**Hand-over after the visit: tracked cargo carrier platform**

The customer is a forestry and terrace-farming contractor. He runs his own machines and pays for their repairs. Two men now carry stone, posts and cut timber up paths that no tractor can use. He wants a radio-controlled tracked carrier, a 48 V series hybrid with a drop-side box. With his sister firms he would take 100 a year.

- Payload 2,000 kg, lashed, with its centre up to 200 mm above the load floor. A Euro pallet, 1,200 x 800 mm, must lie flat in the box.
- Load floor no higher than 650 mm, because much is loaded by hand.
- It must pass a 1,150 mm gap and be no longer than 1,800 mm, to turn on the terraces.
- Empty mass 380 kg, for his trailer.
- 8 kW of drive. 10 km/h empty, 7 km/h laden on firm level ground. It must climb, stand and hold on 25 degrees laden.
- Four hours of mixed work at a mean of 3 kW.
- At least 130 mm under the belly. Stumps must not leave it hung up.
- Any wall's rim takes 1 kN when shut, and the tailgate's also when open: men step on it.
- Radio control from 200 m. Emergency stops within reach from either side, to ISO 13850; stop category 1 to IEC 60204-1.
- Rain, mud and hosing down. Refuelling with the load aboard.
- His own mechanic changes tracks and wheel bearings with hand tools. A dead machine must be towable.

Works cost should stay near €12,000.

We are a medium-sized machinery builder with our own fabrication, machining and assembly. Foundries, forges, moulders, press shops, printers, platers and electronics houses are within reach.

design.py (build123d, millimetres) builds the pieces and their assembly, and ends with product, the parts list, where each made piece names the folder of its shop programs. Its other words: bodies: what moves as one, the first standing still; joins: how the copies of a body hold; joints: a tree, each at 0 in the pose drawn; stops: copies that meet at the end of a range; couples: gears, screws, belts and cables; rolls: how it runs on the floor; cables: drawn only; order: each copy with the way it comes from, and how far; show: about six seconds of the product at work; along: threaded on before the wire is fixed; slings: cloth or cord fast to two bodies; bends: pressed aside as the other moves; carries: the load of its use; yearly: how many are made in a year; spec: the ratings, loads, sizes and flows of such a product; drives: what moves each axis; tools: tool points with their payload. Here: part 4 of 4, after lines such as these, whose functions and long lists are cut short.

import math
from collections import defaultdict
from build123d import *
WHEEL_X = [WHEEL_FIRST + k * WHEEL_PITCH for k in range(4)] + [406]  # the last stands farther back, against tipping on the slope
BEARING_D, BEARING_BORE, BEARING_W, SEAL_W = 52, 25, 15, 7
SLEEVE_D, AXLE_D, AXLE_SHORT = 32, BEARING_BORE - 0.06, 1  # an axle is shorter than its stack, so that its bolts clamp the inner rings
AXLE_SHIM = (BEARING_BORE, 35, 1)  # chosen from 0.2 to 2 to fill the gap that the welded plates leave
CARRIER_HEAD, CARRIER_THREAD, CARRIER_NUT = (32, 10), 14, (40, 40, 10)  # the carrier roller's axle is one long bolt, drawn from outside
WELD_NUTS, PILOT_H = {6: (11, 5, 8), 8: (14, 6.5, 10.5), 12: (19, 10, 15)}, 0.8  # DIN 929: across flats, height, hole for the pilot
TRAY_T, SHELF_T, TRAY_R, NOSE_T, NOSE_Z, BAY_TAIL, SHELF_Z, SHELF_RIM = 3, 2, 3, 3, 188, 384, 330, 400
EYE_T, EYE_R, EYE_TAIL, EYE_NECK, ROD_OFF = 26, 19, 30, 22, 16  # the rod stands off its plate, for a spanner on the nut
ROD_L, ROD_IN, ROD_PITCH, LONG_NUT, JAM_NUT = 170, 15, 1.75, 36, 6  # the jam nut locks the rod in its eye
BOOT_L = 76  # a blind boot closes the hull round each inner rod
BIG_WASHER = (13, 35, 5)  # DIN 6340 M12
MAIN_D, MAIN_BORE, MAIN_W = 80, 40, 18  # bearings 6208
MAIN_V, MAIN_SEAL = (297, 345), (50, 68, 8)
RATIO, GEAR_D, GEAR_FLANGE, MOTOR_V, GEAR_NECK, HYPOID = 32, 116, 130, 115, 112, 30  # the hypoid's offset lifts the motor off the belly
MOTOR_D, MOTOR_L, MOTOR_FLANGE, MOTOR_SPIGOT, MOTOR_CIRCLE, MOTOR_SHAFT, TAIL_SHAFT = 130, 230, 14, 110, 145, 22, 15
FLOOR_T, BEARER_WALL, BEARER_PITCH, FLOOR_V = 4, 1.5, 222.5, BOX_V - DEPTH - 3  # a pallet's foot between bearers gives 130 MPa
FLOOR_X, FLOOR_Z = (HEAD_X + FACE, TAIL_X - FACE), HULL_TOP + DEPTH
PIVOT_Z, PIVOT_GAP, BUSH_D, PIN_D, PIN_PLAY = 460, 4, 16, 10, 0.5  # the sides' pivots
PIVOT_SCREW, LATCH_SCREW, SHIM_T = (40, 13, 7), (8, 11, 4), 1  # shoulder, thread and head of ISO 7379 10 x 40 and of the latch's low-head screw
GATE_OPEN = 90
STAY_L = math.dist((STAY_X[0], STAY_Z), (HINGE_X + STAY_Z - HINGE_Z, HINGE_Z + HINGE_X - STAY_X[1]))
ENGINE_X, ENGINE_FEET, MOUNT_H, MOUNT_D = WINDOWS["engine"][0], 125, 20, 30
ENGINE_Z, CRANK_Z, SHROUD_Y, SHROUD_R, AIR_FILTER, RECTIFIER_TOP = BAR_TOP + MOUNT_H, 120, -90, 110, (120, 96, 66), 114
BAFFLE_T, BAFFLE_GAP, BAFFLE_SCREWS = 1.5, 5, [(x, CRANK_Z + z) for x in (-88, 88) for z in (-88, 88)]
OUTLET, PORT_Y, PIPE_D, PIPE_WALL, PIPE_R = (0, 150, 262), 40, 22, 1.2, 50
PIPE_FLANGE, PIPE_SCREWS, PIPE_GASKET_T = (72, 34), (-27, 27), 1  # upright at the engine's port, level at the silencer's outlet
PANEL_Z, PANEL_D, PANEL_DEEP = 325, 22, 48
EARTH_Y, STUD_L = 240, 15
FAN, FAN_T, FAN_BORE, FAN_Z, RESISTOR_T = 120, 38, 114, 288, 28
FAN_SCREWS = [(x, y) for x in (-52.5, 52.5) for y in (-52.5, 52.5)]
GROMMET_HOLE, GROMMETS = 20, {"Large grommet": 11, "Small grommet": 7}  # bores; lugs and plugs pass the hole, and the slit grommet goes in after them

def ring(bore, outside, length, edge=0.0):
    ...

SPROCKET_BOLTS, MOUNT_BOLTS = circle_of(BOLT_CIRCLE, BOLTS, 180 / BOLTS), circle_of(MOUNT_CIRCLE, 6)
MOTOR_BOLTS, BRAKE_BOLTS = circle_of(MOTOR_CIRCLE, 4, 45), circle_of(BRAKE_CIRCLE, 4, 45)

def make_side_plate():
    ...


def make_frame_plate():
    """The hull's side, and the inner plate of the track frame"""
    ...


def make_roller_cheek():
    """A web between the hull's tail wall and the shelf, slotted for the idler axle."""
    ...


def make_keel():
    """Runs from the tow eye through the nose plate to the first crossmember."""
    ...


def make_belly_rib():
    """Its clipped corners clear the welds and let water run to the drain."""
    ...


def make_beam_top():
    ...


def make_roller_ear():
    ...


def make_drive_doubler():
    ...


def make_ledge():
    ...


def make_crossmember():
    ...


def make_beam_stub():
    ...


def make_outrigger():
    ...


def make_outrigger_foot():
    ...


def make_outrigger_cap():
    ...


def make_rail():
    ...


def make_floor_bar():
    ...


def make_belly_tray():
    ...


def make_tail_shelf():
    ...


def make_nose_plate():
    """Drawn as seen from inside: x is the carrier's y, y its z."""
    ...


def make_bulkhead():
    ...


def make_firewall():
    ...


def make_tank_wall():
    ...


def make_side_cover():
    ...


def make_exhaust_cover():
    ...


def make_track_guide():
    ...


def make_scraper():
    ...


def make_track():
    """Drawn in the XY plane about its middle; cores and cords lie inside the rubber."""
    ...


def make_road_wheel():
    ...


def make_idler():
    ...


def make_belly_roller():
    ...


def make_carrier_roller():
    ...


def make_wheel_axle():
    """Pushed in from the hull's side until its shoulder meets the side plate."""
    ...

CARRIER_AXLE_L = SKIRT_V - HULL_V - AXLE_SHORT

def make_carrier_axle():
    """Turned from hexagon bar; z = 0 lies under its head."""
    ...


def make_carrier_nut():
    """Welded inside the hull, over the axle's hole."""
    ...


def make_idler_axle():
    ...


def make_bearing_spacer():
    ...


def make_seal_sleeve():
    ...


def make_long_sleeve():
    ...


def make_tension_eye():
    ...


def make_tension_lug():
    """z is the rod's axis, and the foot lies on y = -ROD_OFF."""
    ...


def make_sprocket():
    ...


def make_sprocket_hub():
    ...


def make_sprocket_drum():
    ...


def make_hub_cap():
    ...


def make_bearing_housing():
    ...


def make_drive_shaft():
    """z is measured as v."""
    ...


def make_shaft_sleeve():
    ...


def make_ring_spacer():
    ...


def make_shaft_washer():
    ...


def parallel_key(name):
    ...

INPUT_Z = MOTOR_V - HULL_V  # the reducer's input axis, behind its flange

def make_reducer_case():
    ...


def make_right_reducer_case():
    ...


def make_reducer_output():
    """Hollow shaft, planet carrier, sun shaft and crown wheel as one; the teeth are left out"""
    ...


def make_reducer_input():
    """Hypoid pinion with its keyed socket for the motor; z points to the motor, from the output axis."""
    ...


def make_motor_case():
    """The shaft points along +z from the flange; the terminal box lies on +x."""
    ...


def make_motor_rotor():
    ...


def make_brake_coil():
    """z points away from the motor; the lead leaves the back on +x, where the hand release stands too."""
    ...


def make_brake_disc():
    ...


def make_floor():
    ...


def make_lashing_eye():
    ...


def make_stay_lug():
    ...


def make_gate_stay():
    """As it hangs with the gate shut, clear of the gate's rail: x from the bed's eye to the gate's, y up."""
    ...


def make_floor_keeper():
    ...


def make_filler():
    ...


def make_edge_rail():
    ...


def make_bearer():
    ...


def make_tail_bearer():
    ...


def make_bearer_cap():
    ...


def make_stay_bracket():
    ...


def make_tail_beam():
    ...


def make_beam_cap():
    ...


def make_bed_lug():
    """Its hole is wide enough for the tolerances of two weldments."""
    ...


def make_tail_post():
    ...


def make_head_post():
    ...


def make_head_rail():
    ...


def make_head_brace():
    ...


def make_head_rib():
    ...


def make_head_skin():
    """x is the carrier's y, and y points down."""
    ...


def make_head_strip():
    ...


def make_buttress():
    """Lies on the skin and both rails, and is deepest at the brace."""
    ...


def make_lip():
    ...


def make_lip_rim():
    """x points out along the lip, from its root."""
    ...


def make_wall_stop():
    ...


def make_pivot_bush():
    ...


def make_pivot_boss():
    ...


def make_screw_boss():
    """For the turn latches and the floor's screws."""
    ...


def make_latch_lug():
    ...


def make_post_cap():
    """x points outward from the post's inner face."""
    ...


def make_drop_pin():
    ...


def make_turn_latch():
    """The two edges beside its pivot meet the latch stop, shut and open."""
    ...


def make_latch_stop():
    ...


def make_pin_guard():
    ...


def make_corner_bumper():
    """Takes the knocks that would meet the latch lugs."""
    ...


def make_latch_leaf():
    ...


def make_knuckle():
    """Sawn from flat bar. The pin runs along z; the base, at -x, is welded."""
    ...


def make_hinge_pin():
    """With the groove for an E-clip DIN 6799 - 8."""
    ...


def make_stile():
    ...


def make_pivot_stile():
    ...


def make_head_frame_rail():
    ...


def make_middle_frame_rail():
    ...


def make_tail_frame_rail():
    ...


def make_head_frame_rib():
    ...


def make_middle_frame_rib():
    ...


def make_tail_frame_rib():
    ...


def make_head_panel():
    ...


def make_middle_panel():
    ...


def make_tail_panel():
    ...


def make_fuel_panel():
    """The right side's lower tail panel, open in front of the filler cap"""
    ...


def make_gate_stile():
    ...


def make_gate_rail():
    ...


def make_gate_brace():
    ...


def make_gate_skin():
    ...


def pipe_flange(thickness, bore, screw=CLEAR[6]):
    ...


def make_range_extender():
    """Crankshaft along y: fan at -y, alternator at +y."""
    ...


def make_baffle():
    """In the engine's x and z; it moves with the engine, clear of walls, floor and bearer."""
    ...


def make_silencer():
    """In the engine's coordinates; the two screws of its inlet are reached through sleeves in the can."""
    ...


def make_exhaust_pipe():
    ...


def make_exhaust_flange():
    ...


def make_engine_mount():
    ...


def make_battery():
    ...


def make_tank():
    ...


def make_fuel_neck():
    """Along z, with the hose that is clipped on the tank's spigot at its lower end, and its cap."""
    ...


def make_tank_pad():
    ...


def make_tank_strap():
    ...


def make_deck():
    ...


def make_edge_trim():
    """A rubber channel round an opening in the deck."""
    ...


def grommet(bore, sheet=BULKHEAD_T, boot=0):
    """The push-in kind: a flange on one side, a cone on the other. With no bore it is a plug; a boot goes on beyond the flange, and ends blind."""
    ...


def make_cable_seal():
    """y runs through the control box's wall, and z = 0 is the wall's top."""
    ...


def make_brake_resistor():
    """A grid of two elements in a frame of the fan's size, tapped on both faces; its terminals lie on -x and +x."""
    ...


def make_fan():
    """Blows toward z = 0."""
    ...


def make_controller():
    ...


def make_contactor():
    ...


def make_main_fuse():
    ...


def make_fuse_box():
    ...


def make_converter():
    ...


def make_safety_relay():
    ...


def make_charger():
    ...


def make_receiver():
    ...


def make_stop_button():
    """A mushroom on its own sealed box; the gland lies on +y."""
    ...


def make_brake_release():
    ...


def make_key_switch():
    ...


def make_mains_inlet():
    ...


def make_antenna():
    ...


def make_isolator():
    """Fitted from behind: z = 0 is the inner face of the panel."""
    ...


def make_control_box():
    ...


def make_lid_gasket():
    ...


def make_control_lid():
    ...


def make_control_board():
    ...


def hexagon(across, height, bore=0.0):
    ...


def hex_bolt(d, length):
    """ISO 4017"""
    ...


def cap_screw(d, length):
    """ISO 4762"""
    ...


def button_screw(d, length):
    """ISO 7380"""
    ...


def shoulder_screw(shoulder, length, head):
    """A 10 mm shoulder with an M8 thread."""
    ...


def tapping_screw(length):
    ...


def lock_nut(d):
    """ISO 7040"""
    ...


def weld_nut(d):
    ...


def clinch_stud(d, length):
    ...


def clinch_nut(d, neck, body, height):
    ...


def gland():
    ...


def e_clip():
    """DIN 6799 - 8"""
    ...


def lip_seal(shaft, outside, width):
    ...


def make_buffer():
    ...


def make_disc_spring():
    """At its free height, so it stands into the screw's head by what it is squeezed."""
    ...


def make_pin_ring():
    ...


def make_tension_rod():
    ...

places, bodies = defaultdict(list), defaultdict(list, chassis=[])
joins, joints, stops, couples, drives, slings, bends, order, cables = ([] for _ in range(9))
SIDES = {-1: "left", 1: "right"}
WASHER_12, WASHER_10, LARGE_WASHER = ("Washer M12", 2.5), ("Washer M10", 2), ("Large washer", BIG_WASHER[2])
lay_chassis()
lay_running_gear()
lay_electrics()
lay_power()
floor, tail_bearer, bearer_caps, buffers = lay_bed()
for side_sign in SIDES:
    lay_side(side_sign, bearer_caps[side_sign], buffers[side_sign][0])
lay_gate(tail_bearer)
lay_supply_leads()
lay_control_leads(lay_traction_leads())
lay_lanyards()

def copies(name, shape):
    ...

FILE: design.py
if __name__ == "__main__":
    assembly = Compound(children=[
        *copies("Frame plate", make_frame_plate()),  # Frame plate
        *copies("Belly tray", make_belly_tray()),  # Belly tray
        *copies("Keel", make_keel()),  # Keel
        *copies("Belly rib", make_belly_rib()),  # Belly rib
        *copies("Roller cheek", make_roller_cheek()),  # Roller cheek
        *copies("Drain plug", grommet(0, TRAY_T)),  # Drain plug
        *copies("Rod boot", grommet(14, TRAY_T, BOOT_L)),  # Rod boot
        *copies("Nose plate", make_nose_plate()),  # Nose plate
        *copies("Tail shelf", make_tail_shelf()),  # Tail shelf
        *copies("Floor bar", make_floor_bar()),  # Floor bar
        *copies("Crossmember", make_crossmember()),  # Crossmember
        *copies("Outrigger", make_outrigger()),  # Outrigger
        *copies("Outrigger foot", make_outrigger_foot()),  # Outrigger foot
        *copies("Outrigger screw", button_screw(8, 16)),  # Outrigger screw
        *copies("Bulkhead", make_bulkhead()),  # Bulkhead
        *copies("Firewall", make_firewall()),  # Firewall
        *copies("Tank wall", make_tank_wall()),  # Tank wall
        *copies("Ledge", make_ledge()),  # Ledge
        *copies("Weld nut M6", weld_nut(6)),  # Weld nut M6
        *copies("Weld nut M8", weld_nut(8)),  # Weld nut M8
        *copies("Weld nut M12", weld_nut(12)),  # Weld nut M12
        *copies("Earth stud", clinch_stud(5, STUD_L)),  # Earth stud
        *copies("Outrigger cap", make_outrigger_cap()),  # Outrigger cap
        *copies("Drive doubler", make_drive_doubler()),  # Drive doubler
        *copies("Rail", make_rail()),  # Rail
        *copies("Beam stub", make_beam_stub()),  # Beam stub
        *copies("Beam top", make_beam_top()),  # Beam top
        *copies("Side plate", make_side_plate()),  # Side plate
        *copies("Roller ear", make_roller_ear()),  # Roller ear
        *copies("Track guide", make_track_guide()),  # Track guide
        *copies("Clinch nut M6", clinch_nut(6, 8.7, 11, 4)),  # Clinch nut M6
        *copies("Scraper", make_scraper()),  # Scraper
        *copies("Button screw M6", button_screw(6, 10)),  # Button screw M6
        *copies("Road wheel", make_road_wheel()),  # Road wheel
        *copies("Wheel bearing outer", ring(34.1, BEARING_D, BEARING_W, 0.6)),  # Wheel bearing outer
        *copies("Wheel bearing inner", ring(BEARING_BORE, 33.6, BEARING_W, 0.6)),  # Wheel bearing inner
        *copies("Wheel seal", lip_seal(SLEEVE_D, BEARING_D, SEAL_W)),  # Wheel seal
        *copies("Bearing spacer", make_bearing_spacer()),  # Bearing spacer
        *copies("Wheel axle", make_wheel_axle()),  # Wheel axle
        *copies("Carrier axle", make_carrier_axle()),  # Carrier axle
        *copies("Carrier nut", make_carrier_nut()),  # Carrier nut
        *copies("Axle shim", ring(*AXLE_SHIM)),  # Axle shim
        *copies("Seal sleeve", make_seal_sleeve()),  # Seal sleeve
        *copies("Washer M12", ring(13, 24, WASHER_12[1])),  # Washer M12
        *copies("Bolt M12", hex_bolt(12, 25)),  # Bolt M12
        *copies("Carrier roller", make_carrier_roller()),  # Carrier roller
        *copies("Idler", make_idler()),  # Idler
        *copies("Long sleeve", make_long_sleeve()),  # Long sleeve
        *copies("Tension lug", make_tension_lug()),  # Tension lug
        *copies("Button screw M8", button_screw(8, 20)),  # Button screw M8
        *copies("Tension eye", make_tension_eye()),  # Tension eye
        *copies("Tension rod", make_tension_rod()),  # Tension rod
        *copies("Jam nut", hexagon(18, JAM_NUT, 12)),  # Jam nut
        *copies("Tension nut", hexagon(18, LONG_NUT, 12)),  # Tension nut
        *copies("Belly roller", make_belly_roller()),  # Belly roller
        *copies("Idler axle", make_idler_axle()),  # Idler axle
        *copies("Large washer", ring(*BIG_WASHER)),  # Large washer
        *copies("Reducer case", make_reducer_case()),  # Reducer case
        *copies("Right reducer case", make_right_reducer_case()),  # Right reducer case
        *copies("Reducer output", make_reducer_output()),  # Reducer output
        *copies("Reducer input", make_reducer_input()),  # Reducer input
        *copies("Motor case", make_motor_case()),  # Motor case
        *copies("Motor rotor", make_motor_rotor()),  # Motor rotor
        *copies("Screw M8", cap_screw(8, 30)),  # Screw M8
        *copies("Brake coil", make_brake_coil()),  # Brake coil
        *copies("Brake disc", make_brake_disc()),  # Brake disc
        *copies("Brake screw", cap_screw(6, 65)),  # Brake screw
        *copies("Drive shaft", make_drive_shaft()),  # Drive shaft
        *copies("Main bearing outer", ring(53.5, MAIN_D, MAIN_W, 0.6)),  # Main bearing outer
        *copies("Main bearing inner", ring(MAIN_BORE, 53, MAIN_W, 0.6)),  # Main bearing inner
        *copies("Ring spacer", make_ring_spacer()),  # Ring spacer
        *copies("Bearing housing", make_bearing_housing()),  # Bearing housing
        *copies("Main seal", lip_seal(*MAIN_SEAL)),  # Main seal
        *copies("Shaft sleeve", make_shaft_sleeve()),  # Shaft sleeve
        *copies("Reducer key", parallel_key("Reducer key")),  # Reducer key
        *copies("Hub key", parallel_key("Hub key")),  # Hub key
        *copies("Shaft bolt", hex_bolt(12, 30)),  # Shaft bolt
        *copies("Screw M10", cap_screw(10, 40)),  # Screw M10
        *copies("Sprocket hub", make_sprocket_hub()),  # Sprocket hub
        *copies("Sprocket", make_sprocket()),  # Sprocket
        *copies("Shaft washer", make_shaft_washer()),  # Shaft washer
        *copies("Sprocket drum", make_sprocket_drum()),  # Sprocket drum
        *copies("Washer M10", ring(10.5, 20, WASHER_10[1])),  # Washer M10
        *copies("Sprocket bolt", hex_bolt(10, 90)),  # Sprocket bolt
        *copies("Hub cap", make_hub_cap()),  # Hub cap
        *copies("Track", make_track()),  # Track
        *copies("Large grommet", grommet(GROMMETS["Large grommet"])),  # Large grommet
        *copies("Small grommet", grommet(GROMMETS["Small grommet"])),  # Small grommet
        *copies("Fan", make_fan()),  # Fan
        *copies("Brake resistor", make_brake_resistor()),  # Brake resistor
        *copies("Fan screw", cap_screw(4, 45)),  # Fan screw
        *copies("Earth nut", lock_nut(5)),  # Earth nut
        *copies("Edge trim", make_edge_trim()),  # Edge trim
        *copies("Charger", make_charger()),  # Charger
        *copies("Screw M5", cap_screw(5, 10)),  # Screw M5
        *copies("Receiver", make_receiver()),  # Receiver
        *copies("Antenna", make_antenna()),  # Antenna
        *copies("Panel nut", hexagon(27, 5, PANEL_D)),  # Panel nut
        *copies("Isolator", make_isolator()),  # Isolator
        *copies("Stop button", make_stop_button()),  # Stop button
        *copies("Clinch stud", clinch_stud(5, STUD_L)),  # Clinch stud
        *copies("Lock nut M5", lock_nut(5)),  # Lock nut M5
        *copies("Brake release", make_brake_release()),  # Brake release
        *copies("Key switch", make_key_switch()),  # Key switch
        *copies("Mains inlet", make_mains_inlet()),  # Mains inlet
        *copies("Deck", make_deck()),  # Deck
        *copies("Clinch nut M5", clinch_nut(5, 6.4, 8.7, 2)),  # Clinch nut M5
        *copies("Controller", make_controller()),  # Controller
        *copies("Contactor", make_contactor()),  # Contactor
        *copies("Main fuse", make_main_fuse()),  # Main fuse
        *copies("Fuse box", make_fuse_box()),  # Fuse box
        *copies("Converter", make_converter()),  # Converter
        *copies("Safety relay", make_safety_relay()),  # Safety relay
        *copies("Control box", make_control_box()),  # Control box
        *copies("Control board", make_control_board()),  # Control board
        *copies("Tapping screw", tapping_screw(9.5)),  # Tapping screw
        *copies("Lid screw", tapping_screw(13)),  # Lid screw
        *copies("Lid gasket", make_lid_gasket()),  # Lid gasket
        *copies("Control lid", make_control_lid()),  # Control lid
        *copies("Cable seal", make_cable_seal()),  # Cable seal
        *copies("Gland", gland()),  # Gland
        *copies("Gland nut", hexagon(15, 2.8, 12)),  # Gland nut
        *copies("Engine mount", make_engine_mount()),  # Engine mount
        *copies("Range extender", make_range_extender()),  # Range extender
        *copies("Baffle", make_baffle()),  # Baffle
        *copies("Silencer", make_silencer()),  # Silencer
        *copies("Exhaust flange", make_exhaust_flange()),  # Exhaust flange
        *copies("Exhaust pipe", make_exhaust_pipe()),  # Exhaust pipe
        *copies("Exhaust gasket", pipe_flange(PIPE_GASKET_T, PIPE_D)),  # Exhaust gasket
        *copies("Screw M6", cap_screw(6, 16)),  # Screw M6
        *copies("Lock nut M8", lock_nut(8)),  # Lock nut M8
        *copies("Battery", make_battery()),  # Battery
        *copies("Battery screw", cap_screw(8, 12)),  # Battery screw
        *copies("Tank", make_tank()),  # Tank
        *copies("Fuel neck", make_fuel_neck()),  # Fuel neck
        *copies("Tank pad", make_tank_pad()),  # Tank pad
        *copies("Cover screw", button_screw(6, 12)),  # Cover screw
        *copies("Tank strap", make_tank_strap()),  # Tank strap
        *copies("Side cover", make_side_cover()),  # Side cover
        *copies("Exhaust cover", make_exhaust_cover()),  # Exhaust cover
        *copies("Edge rail", make_edge_rail()),  # Edge rail
        *copies("Bearer", make_bearer()),  # Bearer
        *copies("Tail bearer", make_tail_bearer()),  # Tail bearer
        *copies("Bearer cap", make_bearer_cap()),  # Bearer cap
        *copies("Floor", make_floor()),  # Floor
        *copies("Floor screw", button_screw(8, 16)),  # Floor screw
        *copies("Floor keeper", make_floor_keeper()),  # Floor keeper
        *copies("Filler", make_filler()),  # Filler
        *copies("Bed lug", make_bed_lug()),  # Bed lug
        *copies("Lashing eye", make_lashing_eye()),  # Lashing eye
        *copies("Stay lug", make_stay_lug()),  # Stay lug
        *copies("Stay bracket", make_stay_bracket()),  # Stay bracket
        *copies("Gate stay", make_gate_stay()),  # Gate stay
        *copies("Wall stop", make_wall_stop()),  # Wall stop
        *copies("Tail post", make_tail_post()),  # Tail post
        *copies("Pivot bush", make_pivot_bush()),  # Pivot bush
        *copies("Post cap", make_post_cap()),  # Post cap
        *copies("Tail beam", make_tail_beam()),  # Tail beam
        *copies("Beam cap", make_beam_cap()),  # Beam cap
        *copies("Knuckle", make_knuckle()),  # Knuckle
        *copies("Head rail", make_head_rail()),  # Head rail
        *copies("Head post", make_head_post()),  # Head post
        *copies("Head brace", make_head_brace()),  # Head brace
        *copies("Head rib", make_head_rib()),  # Head rib
        *copies("Head skin", make_head_skin()),  # Head skin
        *copies("Head strip", make_head_strip()),  # Head strip
        *copies("Buttress", make_buttress()),  # Buttress
        *copies("Latch stop", make_latch_stop()),  # Latch stop
        *copies("Screw boss", make_screw_boss()),  # Screw boss
        *copies("Pin guard", make_pin_guard()),  # Pin guard
        *copies("Lip", make_lip()),  # Lip
        *copies("Lip rim", make_lip_rim()),  # Lip rim
        *copies("Buffer", make_buffer()),  # Buffer
        *copies("Head frame rail", make_head_frame_rail()),  # Head frame rail
        *copies("Pivot stile", make_pivot_stile()),  # Pivot stile
        *copies("Stile", make_stile()),  # Stile
        *copies("Head frame rib", make_head_frame_rib()),  # Head frame rib
        *copies("Head panel", make_head_panel()),  # Head panel
        *copies("Pivot boss", make_pivot_boss()),  # Pivot boss
        *copies("Middle frame rail", make_middle_frame_rail()),  # Middle frame rail
        *copies("Middle frame rib", make_middle_frame_rib()),  # Middle frame rib
        *copies("Middle panel", make_middle_panel()),  # Middle panel
        *copies("Tail frame rail", make_tail_frame_rail()),  # Tail frame rail
        *copies("Tail frame rib", make_tail_frame_rib()),  # Tail frame rib
        *copies("Tail panel", make_tail_panel()),  # Tail panel
        *copies("Fuel panel", make_fuel_panel()),  # Fuel panel
        *copies("Latch lug", make_latch_lug()),  # Latch lug
        *copies("Pivot screw", shoulder_screw(*PIVOT_SCREW)),  # Pivot screw
        *copies("Shim", ring(PIN_D + 0.1, BUSH_D, SHIM_T)),  # Shim
        *copies("Turn latch", make_turn_latch()),  # Turn latch
        *copies("Disc spring", make_disc_spring()),  # Disc spring
        *copies("Latch screw", shoulder_screw(*LATCH_SCREW)),  # Latch screw
        *copies("Gate rail", make_gate_rail()),  # Gate rail
        *copies("Gate stile", make_gate_stile()),  # Gate stile
        *copies("Gate brace", make_gate_brace()),  # Gate brace
        *copies("Gate skin", make_gate_skin()),  # Gate skin
        *copies("Corner bumper", make_corner_bumper()),  # Corner bumper
        *copies("Latch leaf", make_latch_leaf()),  # Latch leaf
        *copies("Hinge pin", make_hinge_pin()),  # Hinge pin
        *copies("Hinge clip", e_clip()),  # Hinge clip
        *copies("Drop pin", make_drop_pin()),  # Drop pin
        *copies("Pin ring", make_pin_ring()),  # Pin ring
    ])

OLIVE, BLACK, ZINC = "#515236 paint", "black paint", "zinc steel"
S235, S355, C45, ALLOY, ALUMINIUM = "mild steel S235", "structural steel S355", "steel C45", "alloy steel 42CrMo4", "aluminium 6061-T6"
MADE = [
    (S355, OLIVE, "Frame plate, Side plate, Beam top, Drive doubler, Ledge, Crossmember, Beam stub, Outrigger, Outrigger foot, Rail, Bed lug, Knuckle, Latch lug, Post cap, Tension lug, "
                  "Edge rail, Tail post, Head post, Head brace, Buttress, Lashing eye, Lip, Turn latch, Gate rail, Gate brace, Stay lug, Stay bracket, Bearer cap, "
                  "Bearer, Head frame rail, Middle frame rail, Tail frame rail, Gate stile, Carrier nut"),
    (S355, BLACK, "Belly tray, Keel, Belly rib, Roller cheek, Roller ear, Track guide, Tension eye, Bearing housing"),
    (S235, BLACK, "Tail shelf, Nose plate, Bulkhead, Firewall, Tank wall, Floor bar, Tank strap"),
    (S235, OLIVE, "Outrigger cap, Beam cap, Floor keeper, Filler, Tail bearer, Tail beam, Head rail, Head rib, Head skin, Head strip, Lip rim, Wall stop, Pivot bush, Pivot boss, Screw boss, "
                  "Pin guard, Latch stop, Stile, Pivot stile, Head frame rib, Middle frame rib, Tail frame rib, Head panel, Middle panel, "
                  "Tail panel, Fuel panel, Gate skin, Corner bumper, Latch leaf"),
    (S355, ZINC, "Scraper, Shaft washer, Bearing spacer, Ring spacer"),
    (C45, ZINC, "Wheel axle, Carrier axle"),
    (C45, BLACK, "Sprocket, Sprocket hub"),
    (C45, "blackened steel", "Hinge pin, Seal sleeve, Long sleeve, Shaft sleeve"),
    (ALLOY, "blackened steel", "Drive shaft, Idler axle, Drop pin"),
    ("aluminium A356", BLACK, "Road wheel, Belly roller"),
    ("ductile iron", BLACK, "Idler"),
    (ALUMINIUM, BLACK, "Carrier roller, Hub cap"),
    (ALUMINIUM, OLIVE, "Sprocket drum, Floor"),
    ("aluminium 5052-H32", OLIVE, "Side cover, Exhaust cover"),
    ("aluminium 5052-H32", "aluminium", "Deck, Baffle"),
    ("stainless steel 304", "stainless steel", "Exhaust pipe, Exhaust flange"),
    ("PA12", "grey plastic", "Control box, Control lid"),
    ("foam", "black rubber", "Lid gasket, Tank pad"),  # closed-cell CR, which bears petrol
    ("FR4", "green plastic", "Control board"),
]
STANDARD = {
    "Bolt M12": "ISO4017 M12x25", "Sprocket bolt": "ISO4017 M10x90", "Screw M10": "ISO4762 M10x40", "Screw M8": "ISO4762 M8x30", "Battery screw": "ISO4762 M8x12",
    "Brake screw": "ISO4762 M6x65", "Screw M6": "ISO4762 M6x16", "Screw M5": "ISO4762 M5x10", "Button screw M6": "ISO7380 M6x10", "Button screw M8": "ISO7380 M8x20",
    "Shaft bolt": "ISO4017 M12x30", "Fan screw": "ISO4762 M4x45", "Cover screw": "ISO7380 M6x12", "Floor screw": "ISO7380 M8x16", "Lid screw": "TAPPING 2.9x13",
    "Jam nut": "ISO4035 M12", "Outrigger screw": "ISO7380 M8x16", "Earth stud": "STUD M5x15", "Earth nut": "ISO7040 M5", "Clinch stud": "STUD M5x15", "Lock nut M5": "ISO7040 M5",
    "Tapping screw": "TAPPING 2.9x9.5", "Washer M12": "ISO7089 M12", "Washer M10": "ISO7089 M10", "Hinge clip": "DIN6799 8", "Lock nut M8": "ISO7040 M8",
    "Clinch nut M5": "CLINCH M5", "Clinch nut M6": "CLINCH M6", "Gland": "GLAND M12", "Wheel bearing outer": "BEARING 6205", "Wheel bearing inner": "BEARING 6205",
}


def thread(d, pitch, start, end, male=False):
    return {"male": male, "d": d, "pitch": pitch, "from": list(start), "to": list(end)}


def bought(name, material, finish, grams, *threads):
    return {"bought": name, "material": material, "finish": finish, "grams": grams, **({"threads": list(threads)} if threads else {})}


REDUCER = "right-angle hypoid and planetary reducer 32:1, 450 Nm rated, 900 Nm peak, hollow output 40, with breather"
MOTOR = "brushless traction motor 48 V 4 kW, 15 Nm at 2500 rpm, 28 Nm peak, 7800 rpm with field weakening, IP65, with Hall sensors and thermistor"
BRAKE = "spring-applied brake 18 Nm, coil 12 V 24 W, IP65, with hand release"
BARREL = thread(PANEL_D, 1.5, (0, 0, 0), (0, 0, -18), True)
BOUGHT = {
    "Track": bought("rubber track 200 x 52.5 x 58 with steel cores and cords", "rubber NR", "#1d1d1f rubber", 23000),
    **{name: bought(REDUCER, "aluminium", "black paint", 6500, *[thread(10, 1.5, (x, y, 0), (x, y, -20)) for x, y in MOUNT_BOLTS],
                    *[thread(8, 1.25, (GEAR_NECK, x - s * HYPOID, INPUT_Z + y), (GEAR_NECK - 20, x - s * HYPOID, INPUT_Z + y)) for x, y in MOTOR_BOLTS])
       for s, name in zip(SIDES, ("Reducer case", "Right reducer case"))},
    "Reducer output": bought(REDUCER, "steel", "steel", 4300),
    "Reducer input": bought(REDUCER, "steel", "steel", 700),
    "Motor case": bought(MOTOR, "aluminium", "aluminium", 8200, *[thread(6, 1, (x, y, -MOTOR_L), (x, y, 13 - MOTOR_L)) for x, y in BRAKE_BOLTS]),
    "Motor rotor": bought(MOTOR, "steel", "steel", 3800),
    "Brake coil": bought(BRAKE, "steel", "black paint", 2600),
    "Brake disc": bought(BRAKE, "steel", "steel", 300),
    "Main bearing outer": bought("ball bearing 6208-2RS, 40 x 80 x 18", "steel", "steel", 250),
    "Main bearing inner": bought("ball bearing 6208-2RS, 40 x 80 x 18", "steel", "steel", 120),
    "Main seal": bought("radial shaft seal 50 x 68 x 8, double lip", "rubber NBR", "black rubber", 25),
    "Wheel seal": bought("radial shaft seal 32 x 52 x 7, double lip", "rubber NBR", "black rubber", 15),
    "Reducer key": bought("parallel key DIN 6885 A 12 x 8 x 70", "steel", "steel", 51),
    "Hub key": bought("parallel key DIN 6885 A 12 x 8 x 50", "steel", "steel", 36),
    "Large washer": bought("heavy washer DIN 6340, 13 x 35 x 5", "steel", "blackened steel", 33),
    "Shim": bought("shim ring DIN 988, 10 x 16 x 1", "steel", "steel", 1),
    "Axle shim": bought("shim ring DIN 988, 25 x 35 x 1", "steel", "steel", 3.7),
    "Disc spring": {**bought("disc spring DIN 2093 B 20, 20 x 10.2 x 0.8", "spring steel", "blackened steel", 1.5), "flexible": True},
    "Pin ring": bought("O-ring 9.5 x 2, NBR 90 Shore", "rubber NBR", "black rubber", 0.15),
    "Gate stay": bought(f"HMPE cord stay 4 mm, {STAY_L:.0f} between its spliced eyes, breaks at 15 kN", "fabric", "black rubber", 12),
    **{f"Weld nut M{d}": bought(f"weld nut DIN 929 M{d}", "steel", "black paint", grams, thread(d, pitch, (0, 0, -PILOT_H), (0, 0, WELD_NUTS[d][1]))) for d, pitch, grams in ((6, 1, 3), (8, 1.25, 6), (12, 1.75, 15))},
    "Large grommet": bought("slit push-in grommet 11 x 20 for sheet to 1.5 mm", "rubber NBR", "black rubber", 2),
    "Small grommet": bought("slit push-in grommet 7 x 20 for sheet to 1.5 mm", "rubber NBR", "black rubber", 2.4),
    "Drain plug": bought("blind grommet 20 for 3 mm sheet", "rubber NBR", "black rubber", 3),
    "Rod boot": bought("blind boot 14 x 76, for a 20 mm hole in 3 mm sheet", "rubber NBR", "black rubber", 11),
    "Cable seal": bought("slit cable entry seal 14 x 14 for a 6 mm cable", "rubber NBR", "black rubber", 1.4),
    "Edge trim": bought("rubber edge trim for 3 mm sheet", "rubber EPDM", "black rubber", 7),
    "Exhaust gasket": bought("exhaust gasket, graphite on a steel core, 22 bore, holes 54 apart", "steel", "dark grey paint", 8),
    "Fan": bought("fan 120 x 38, 12 V 10 W, 200 m3/h, IP55, with finger guard", "PBT-GF30 V0", "black plastic", 300),
    "Brake resistor": bought("fan-cooled braking resistor 48 V, 2 x 1.5 kW, with thermal cut-out", "stainless steel", "stainless steel", 600,
                             *[thread(5, 0.8, (x, y, 0), (x, y, 12)) for x, y in FAN_SCREWS], *[thread(4, 0.7, (x, y, RESISTOR_T), (x, y, RESISTOR_T - 10)) for x, y in FAN_SCREWS]),
    "Tension rod": bought("stud DIN 976 M12 x 170, class 8.8", "steel", "blackened steel", 127, thread(12, ROD_PITCH, (0, 0, 0), (0, 0, -ROD_L), True)),
    "Tension nut": bought("long nut DIN 6334 M12 with a nylon locking patch", "steel", "blackened steel", 55, thread(12, ROD_PITCH, (0, 0, 0), (0, 0, LONG_NUT))),
    "Pivot screw": bought("shoulder screw ISO 7379, 10 x 40, M8", "steel", "blackened steel", 40, thread(8, 1.25, (0, 0, -PIVOT_SCREW[0]), (0, 0, -sum(PIVOT_SCREW[:2])), True)),
    "Latch screw": bought("low-head shoulder screw 10 x 8, M8, class 12.9", "steel", OLIVE, 15, thread(8, 1.25, (0, 0, -LATCH_SCREW[0]), (0, 0, -sum(LATCH_SCREW[:2])), True)),
    "Buffer": bought("rubber buffer 40 x 30 with M8 stud", "rubber NR", "black rubber", 65, thread(8, 1.25, (0, 0, 0), (0, 0, 11), True)),
    "Engine mount": bought("rubber bobbin mount 30 x 20 with M8 studs", "rubber NR", "black rubber", 40,
                           thread(8, 1.25, (0, 0, 0), (0, 0, -8), True), thread(8, 1.25, (0, 0, MOUNT_H), (0, 0, MOUNT_H + 16), True)),
    "Range extender": bought("petrol range extender 48 V 3 kW with electric start, fuel pump and rectifier", "aluminium", "dark grey paint", 20000,
                             *[thread(6, 1, (0, PORT_Y, OUTLET[2] + z), (0, PORT_Y - 14, OUTLET[2] + z)) for z in PIPE_SCREWS],
                             *[thread(6, 1, (x, SHROUD_Y, z), (x, SHROUD_Y + 12, z)) for x, z in BAFFLE_SCREWS]),

    "Silencer": bought("exhaust silencer 84 x 210 with spark arrester and heat shield", "stainless steel", "stainless steel", 1150,
                       *[thread(6, 1, (x, *OUTLET[1:]), (x, OUTLET[1] - 12, OUTLET[2])) for x in PIPE_SCREWS]),
    "Tank": bought("petrol tank 8.5 L with 34 mm filler spigot and tap", "HDPE", "black plastic", 1100),
    "Fuel neck": bought("petrol filler neck 34 mm with flange, NBR hose, clips, and vented cap with spill valve", "steel", "black paint", 480),
    "Battery": bought("LiFePO4 battery 48 V 60 Ah, 500 A peak, with protection board and thermistors", "steel", "#27406b paint", 27000),
    "Controller": bought("brushless motor controller 48 V 150 A, 400 A peak, with braking chopper and safe-stop input, IP66", "aluminium", "aluminium", 1700),
    "Contactor": bought("sealed DC contactor 48 V 250 A, 500 A for a minute, coil 12 V 10 W, with precharge resistor and 10 A terminal fuse", "PBT-GF30 V0", "black plastic", 450),
    "Main fuse": bought("fuse holder with ANL fuse 250 A 80 V", "PBT-GF30 V0", "black plastic", 150),
    "Fuse box": bought("fuse box 80 V with negative bus: 80 A and 20 A", "PBT-GF30 V0", "black plastic", 200),
    "Converter": bought("DC-DC converter 48 V to 12 V 10 A", "aluminium", "aluminium", 280),
    "Charger": bought("sealed battery charger 230 V to 58.4 V 15 A, double insulated, fused", "aluminium", "aluminium", 1900),
    "Receiver": bought("radio receiver 433 MHz 12 V, 500 m, with its own stop relay", "ABS", "#d9861c plastic", 180),
    "Antenna": bought("stub antenna 433 MHz, M22 panel mount", "ABS", "black plastic", 70, BARREL),
    "Stop button": bought("emergency stop button in a box, IP66, latching, two normally closed contacts", "PC", "red plastic", 200),
    "Safety relay": bought("safety relay 12 V 8 A, two channels, with instant and 1.5 s delayed contacts, IP65", "PBT-GF30 V0", "#e0b400 plastic", 280),
    "Brake release": bought("twist-lock pull handle for two Bowden cables, 22 mm, with two cables", "steel", "black paint", 350, BARREL),
    "Key switch": bought("key switch 22 mm 80 V 10 A", "zinc", "chrome", 70, BARREL),
    "Mains inlet": bought("charging inlet 230 V 10 A with cap, IP67, 22 mm", "PA6", "blue plastic", 50, BARREL),
    "Isolator": bought("battery isolator switch 48 V 300 A", "PA6-GF30", "red plastic", 260, thread(PANEL_D, 1.5, (0, 0, 0), (0, 0, 16), True)),
    "Gland nut": bought("gland lock nut M12 x 1.5", "brass", "nickel", 2, thread(12, 1.5, (0, 0, 0), (0, 0, 2.8))),
    "Panel nut": bought("panel nut M22 x 1.5", "brass", "nickel", 10, thread(PANEL_D, 1.5, (0, 0, 0), (0, 0, 5))),
}
PIECES = {name: {"folder": name.lower().replace(" ", "_"), "material": material, "finish": finish} for material, finish, names in MADE for name in names.split(", ")}
PIECES["Tension eye"]["threads"] = [thread(12, ROD_PITCH, (-EYE_TAIL, 0, ROD_OFF), (-BEARING_BORE / 2, 0, ROD_OFF))]
PIECES["Carrier axle"]["threads"] = [thread(12, 1.75, (0, 0, -CARRIER_AXLE_L), (0, 0, -CARRIER_AXLE_L - CARRIER_THREAD), True)]
PIECES["Carrier nut"]["threads"] = [thread(12, 1.75, (0, 0, 0), (0, 0, CARRIER_NUT[2]))]
PAYLOAD_KG = 2000
product = {
    "name": "Tracked cargo carrier platform",
    "yearly": 100,
    "pieces": {**PIECES, **{name: {"bought": size} for name, size in STANDARD.items()}, **BOUGHT},
    "bodies": dict(bodies),
    "joins": joins,
    "joints": joints,
    "stops": stops,
    "couples": couples,
    "drives": drives,
    "slings": slings,
    "bends": bends,
    "tools": [{"on": floor, "at": [0, 0, FLOOR_Z + FLOOR_T], "payload_kg": PAYLOAD_KG}],
    "carries": [{"on": [floor], "newtons": PAYLOAD_KG * 9.81}],
    "rolls": {"along": [1, 0, 0], "wheels": [[f"{side} wheel {k}", f"Road wheel-{k + len(WHEEL_X) * (s > 0)}"] for s, side in SIDES.items() for k in (1, len(WHEEL_X))], "driven_by": "left wheel 1"},
    # Rails
    #   48 V traction, from the battery, 35 mm2: plus > main fuse 250 A > isolator > contactor > both controllers; minus to each controller
    #     175 A at the rated 8 kW; each controller limits what it draws to 200 A, under the battery's 500 A
    #   48 V charging, from the main fuse's battery stud, 35 mm2: fuse box > range extender (80 A, 10 mm2) and charger (20 A); with the isolator off, neither reaches a drive
    #   48 V control, from the contactor's live stud behind the isolator, fused there at 10 A: key switch > converter; the isolator so stops board, engine and drives
    #   12 V, from the converter, 10 A: fan (0.8 A); control board > receiver and safety relay, and through its delayed contact > all coils and enables
    #   3.3 V, from the board's regulator, 0.1 A. 230 V, from the mains inlet while charging, 4 A: charger; the earth wire goes to its own stud on the hull
    # Each motor (120 A rated, 230 A peak): three phases of 25 mm2 from its controller; its Hall sensors and thermistor: one cable to that controller
    # Each controller's chopper (28 A): a cable to its half of the brake resistor; downhill the speed is held to what battery and resistor take
    # Each controller, the receiver, the battery's management and the engine: a CAN cable to the board
    # Each brake (2 A), the contactor's coil (0.8 A) and the engine's run relay: a low-side switch on the board, by a cable of its own
    # Both stop buttons and the receiver's stop relay: in series on the safety relay, with no software. Its instant contacts ramp both controllers down at 0.2 g;
    #   1.5 s later it drops the contactor, sets both brakes and stops the engine (IEC 60204-1, stop category 1)
    "cables": cables,
    "order": order,
    "show": [
        {"move": {"left drive": -540, "right drive": -540}, "seconds": 1.8},
        {"move": {"left drive": 0, "right drive": 0}, "seconds": 1.8},
        {"move": {"left drop pin": 120, "right drop pin": 120, "left head latch": 90, "right head latch": 90}, "seconds": 0.8},
        {"move": {"left side": 90, "right side": 90, "gate": GATE_OPEN}, "seconds": 2},
    ],
    "spec": {"grams": 380000, "size": [None, 1000, None], "volts": 48, "watts": 8000, "run_hours": 4},
}
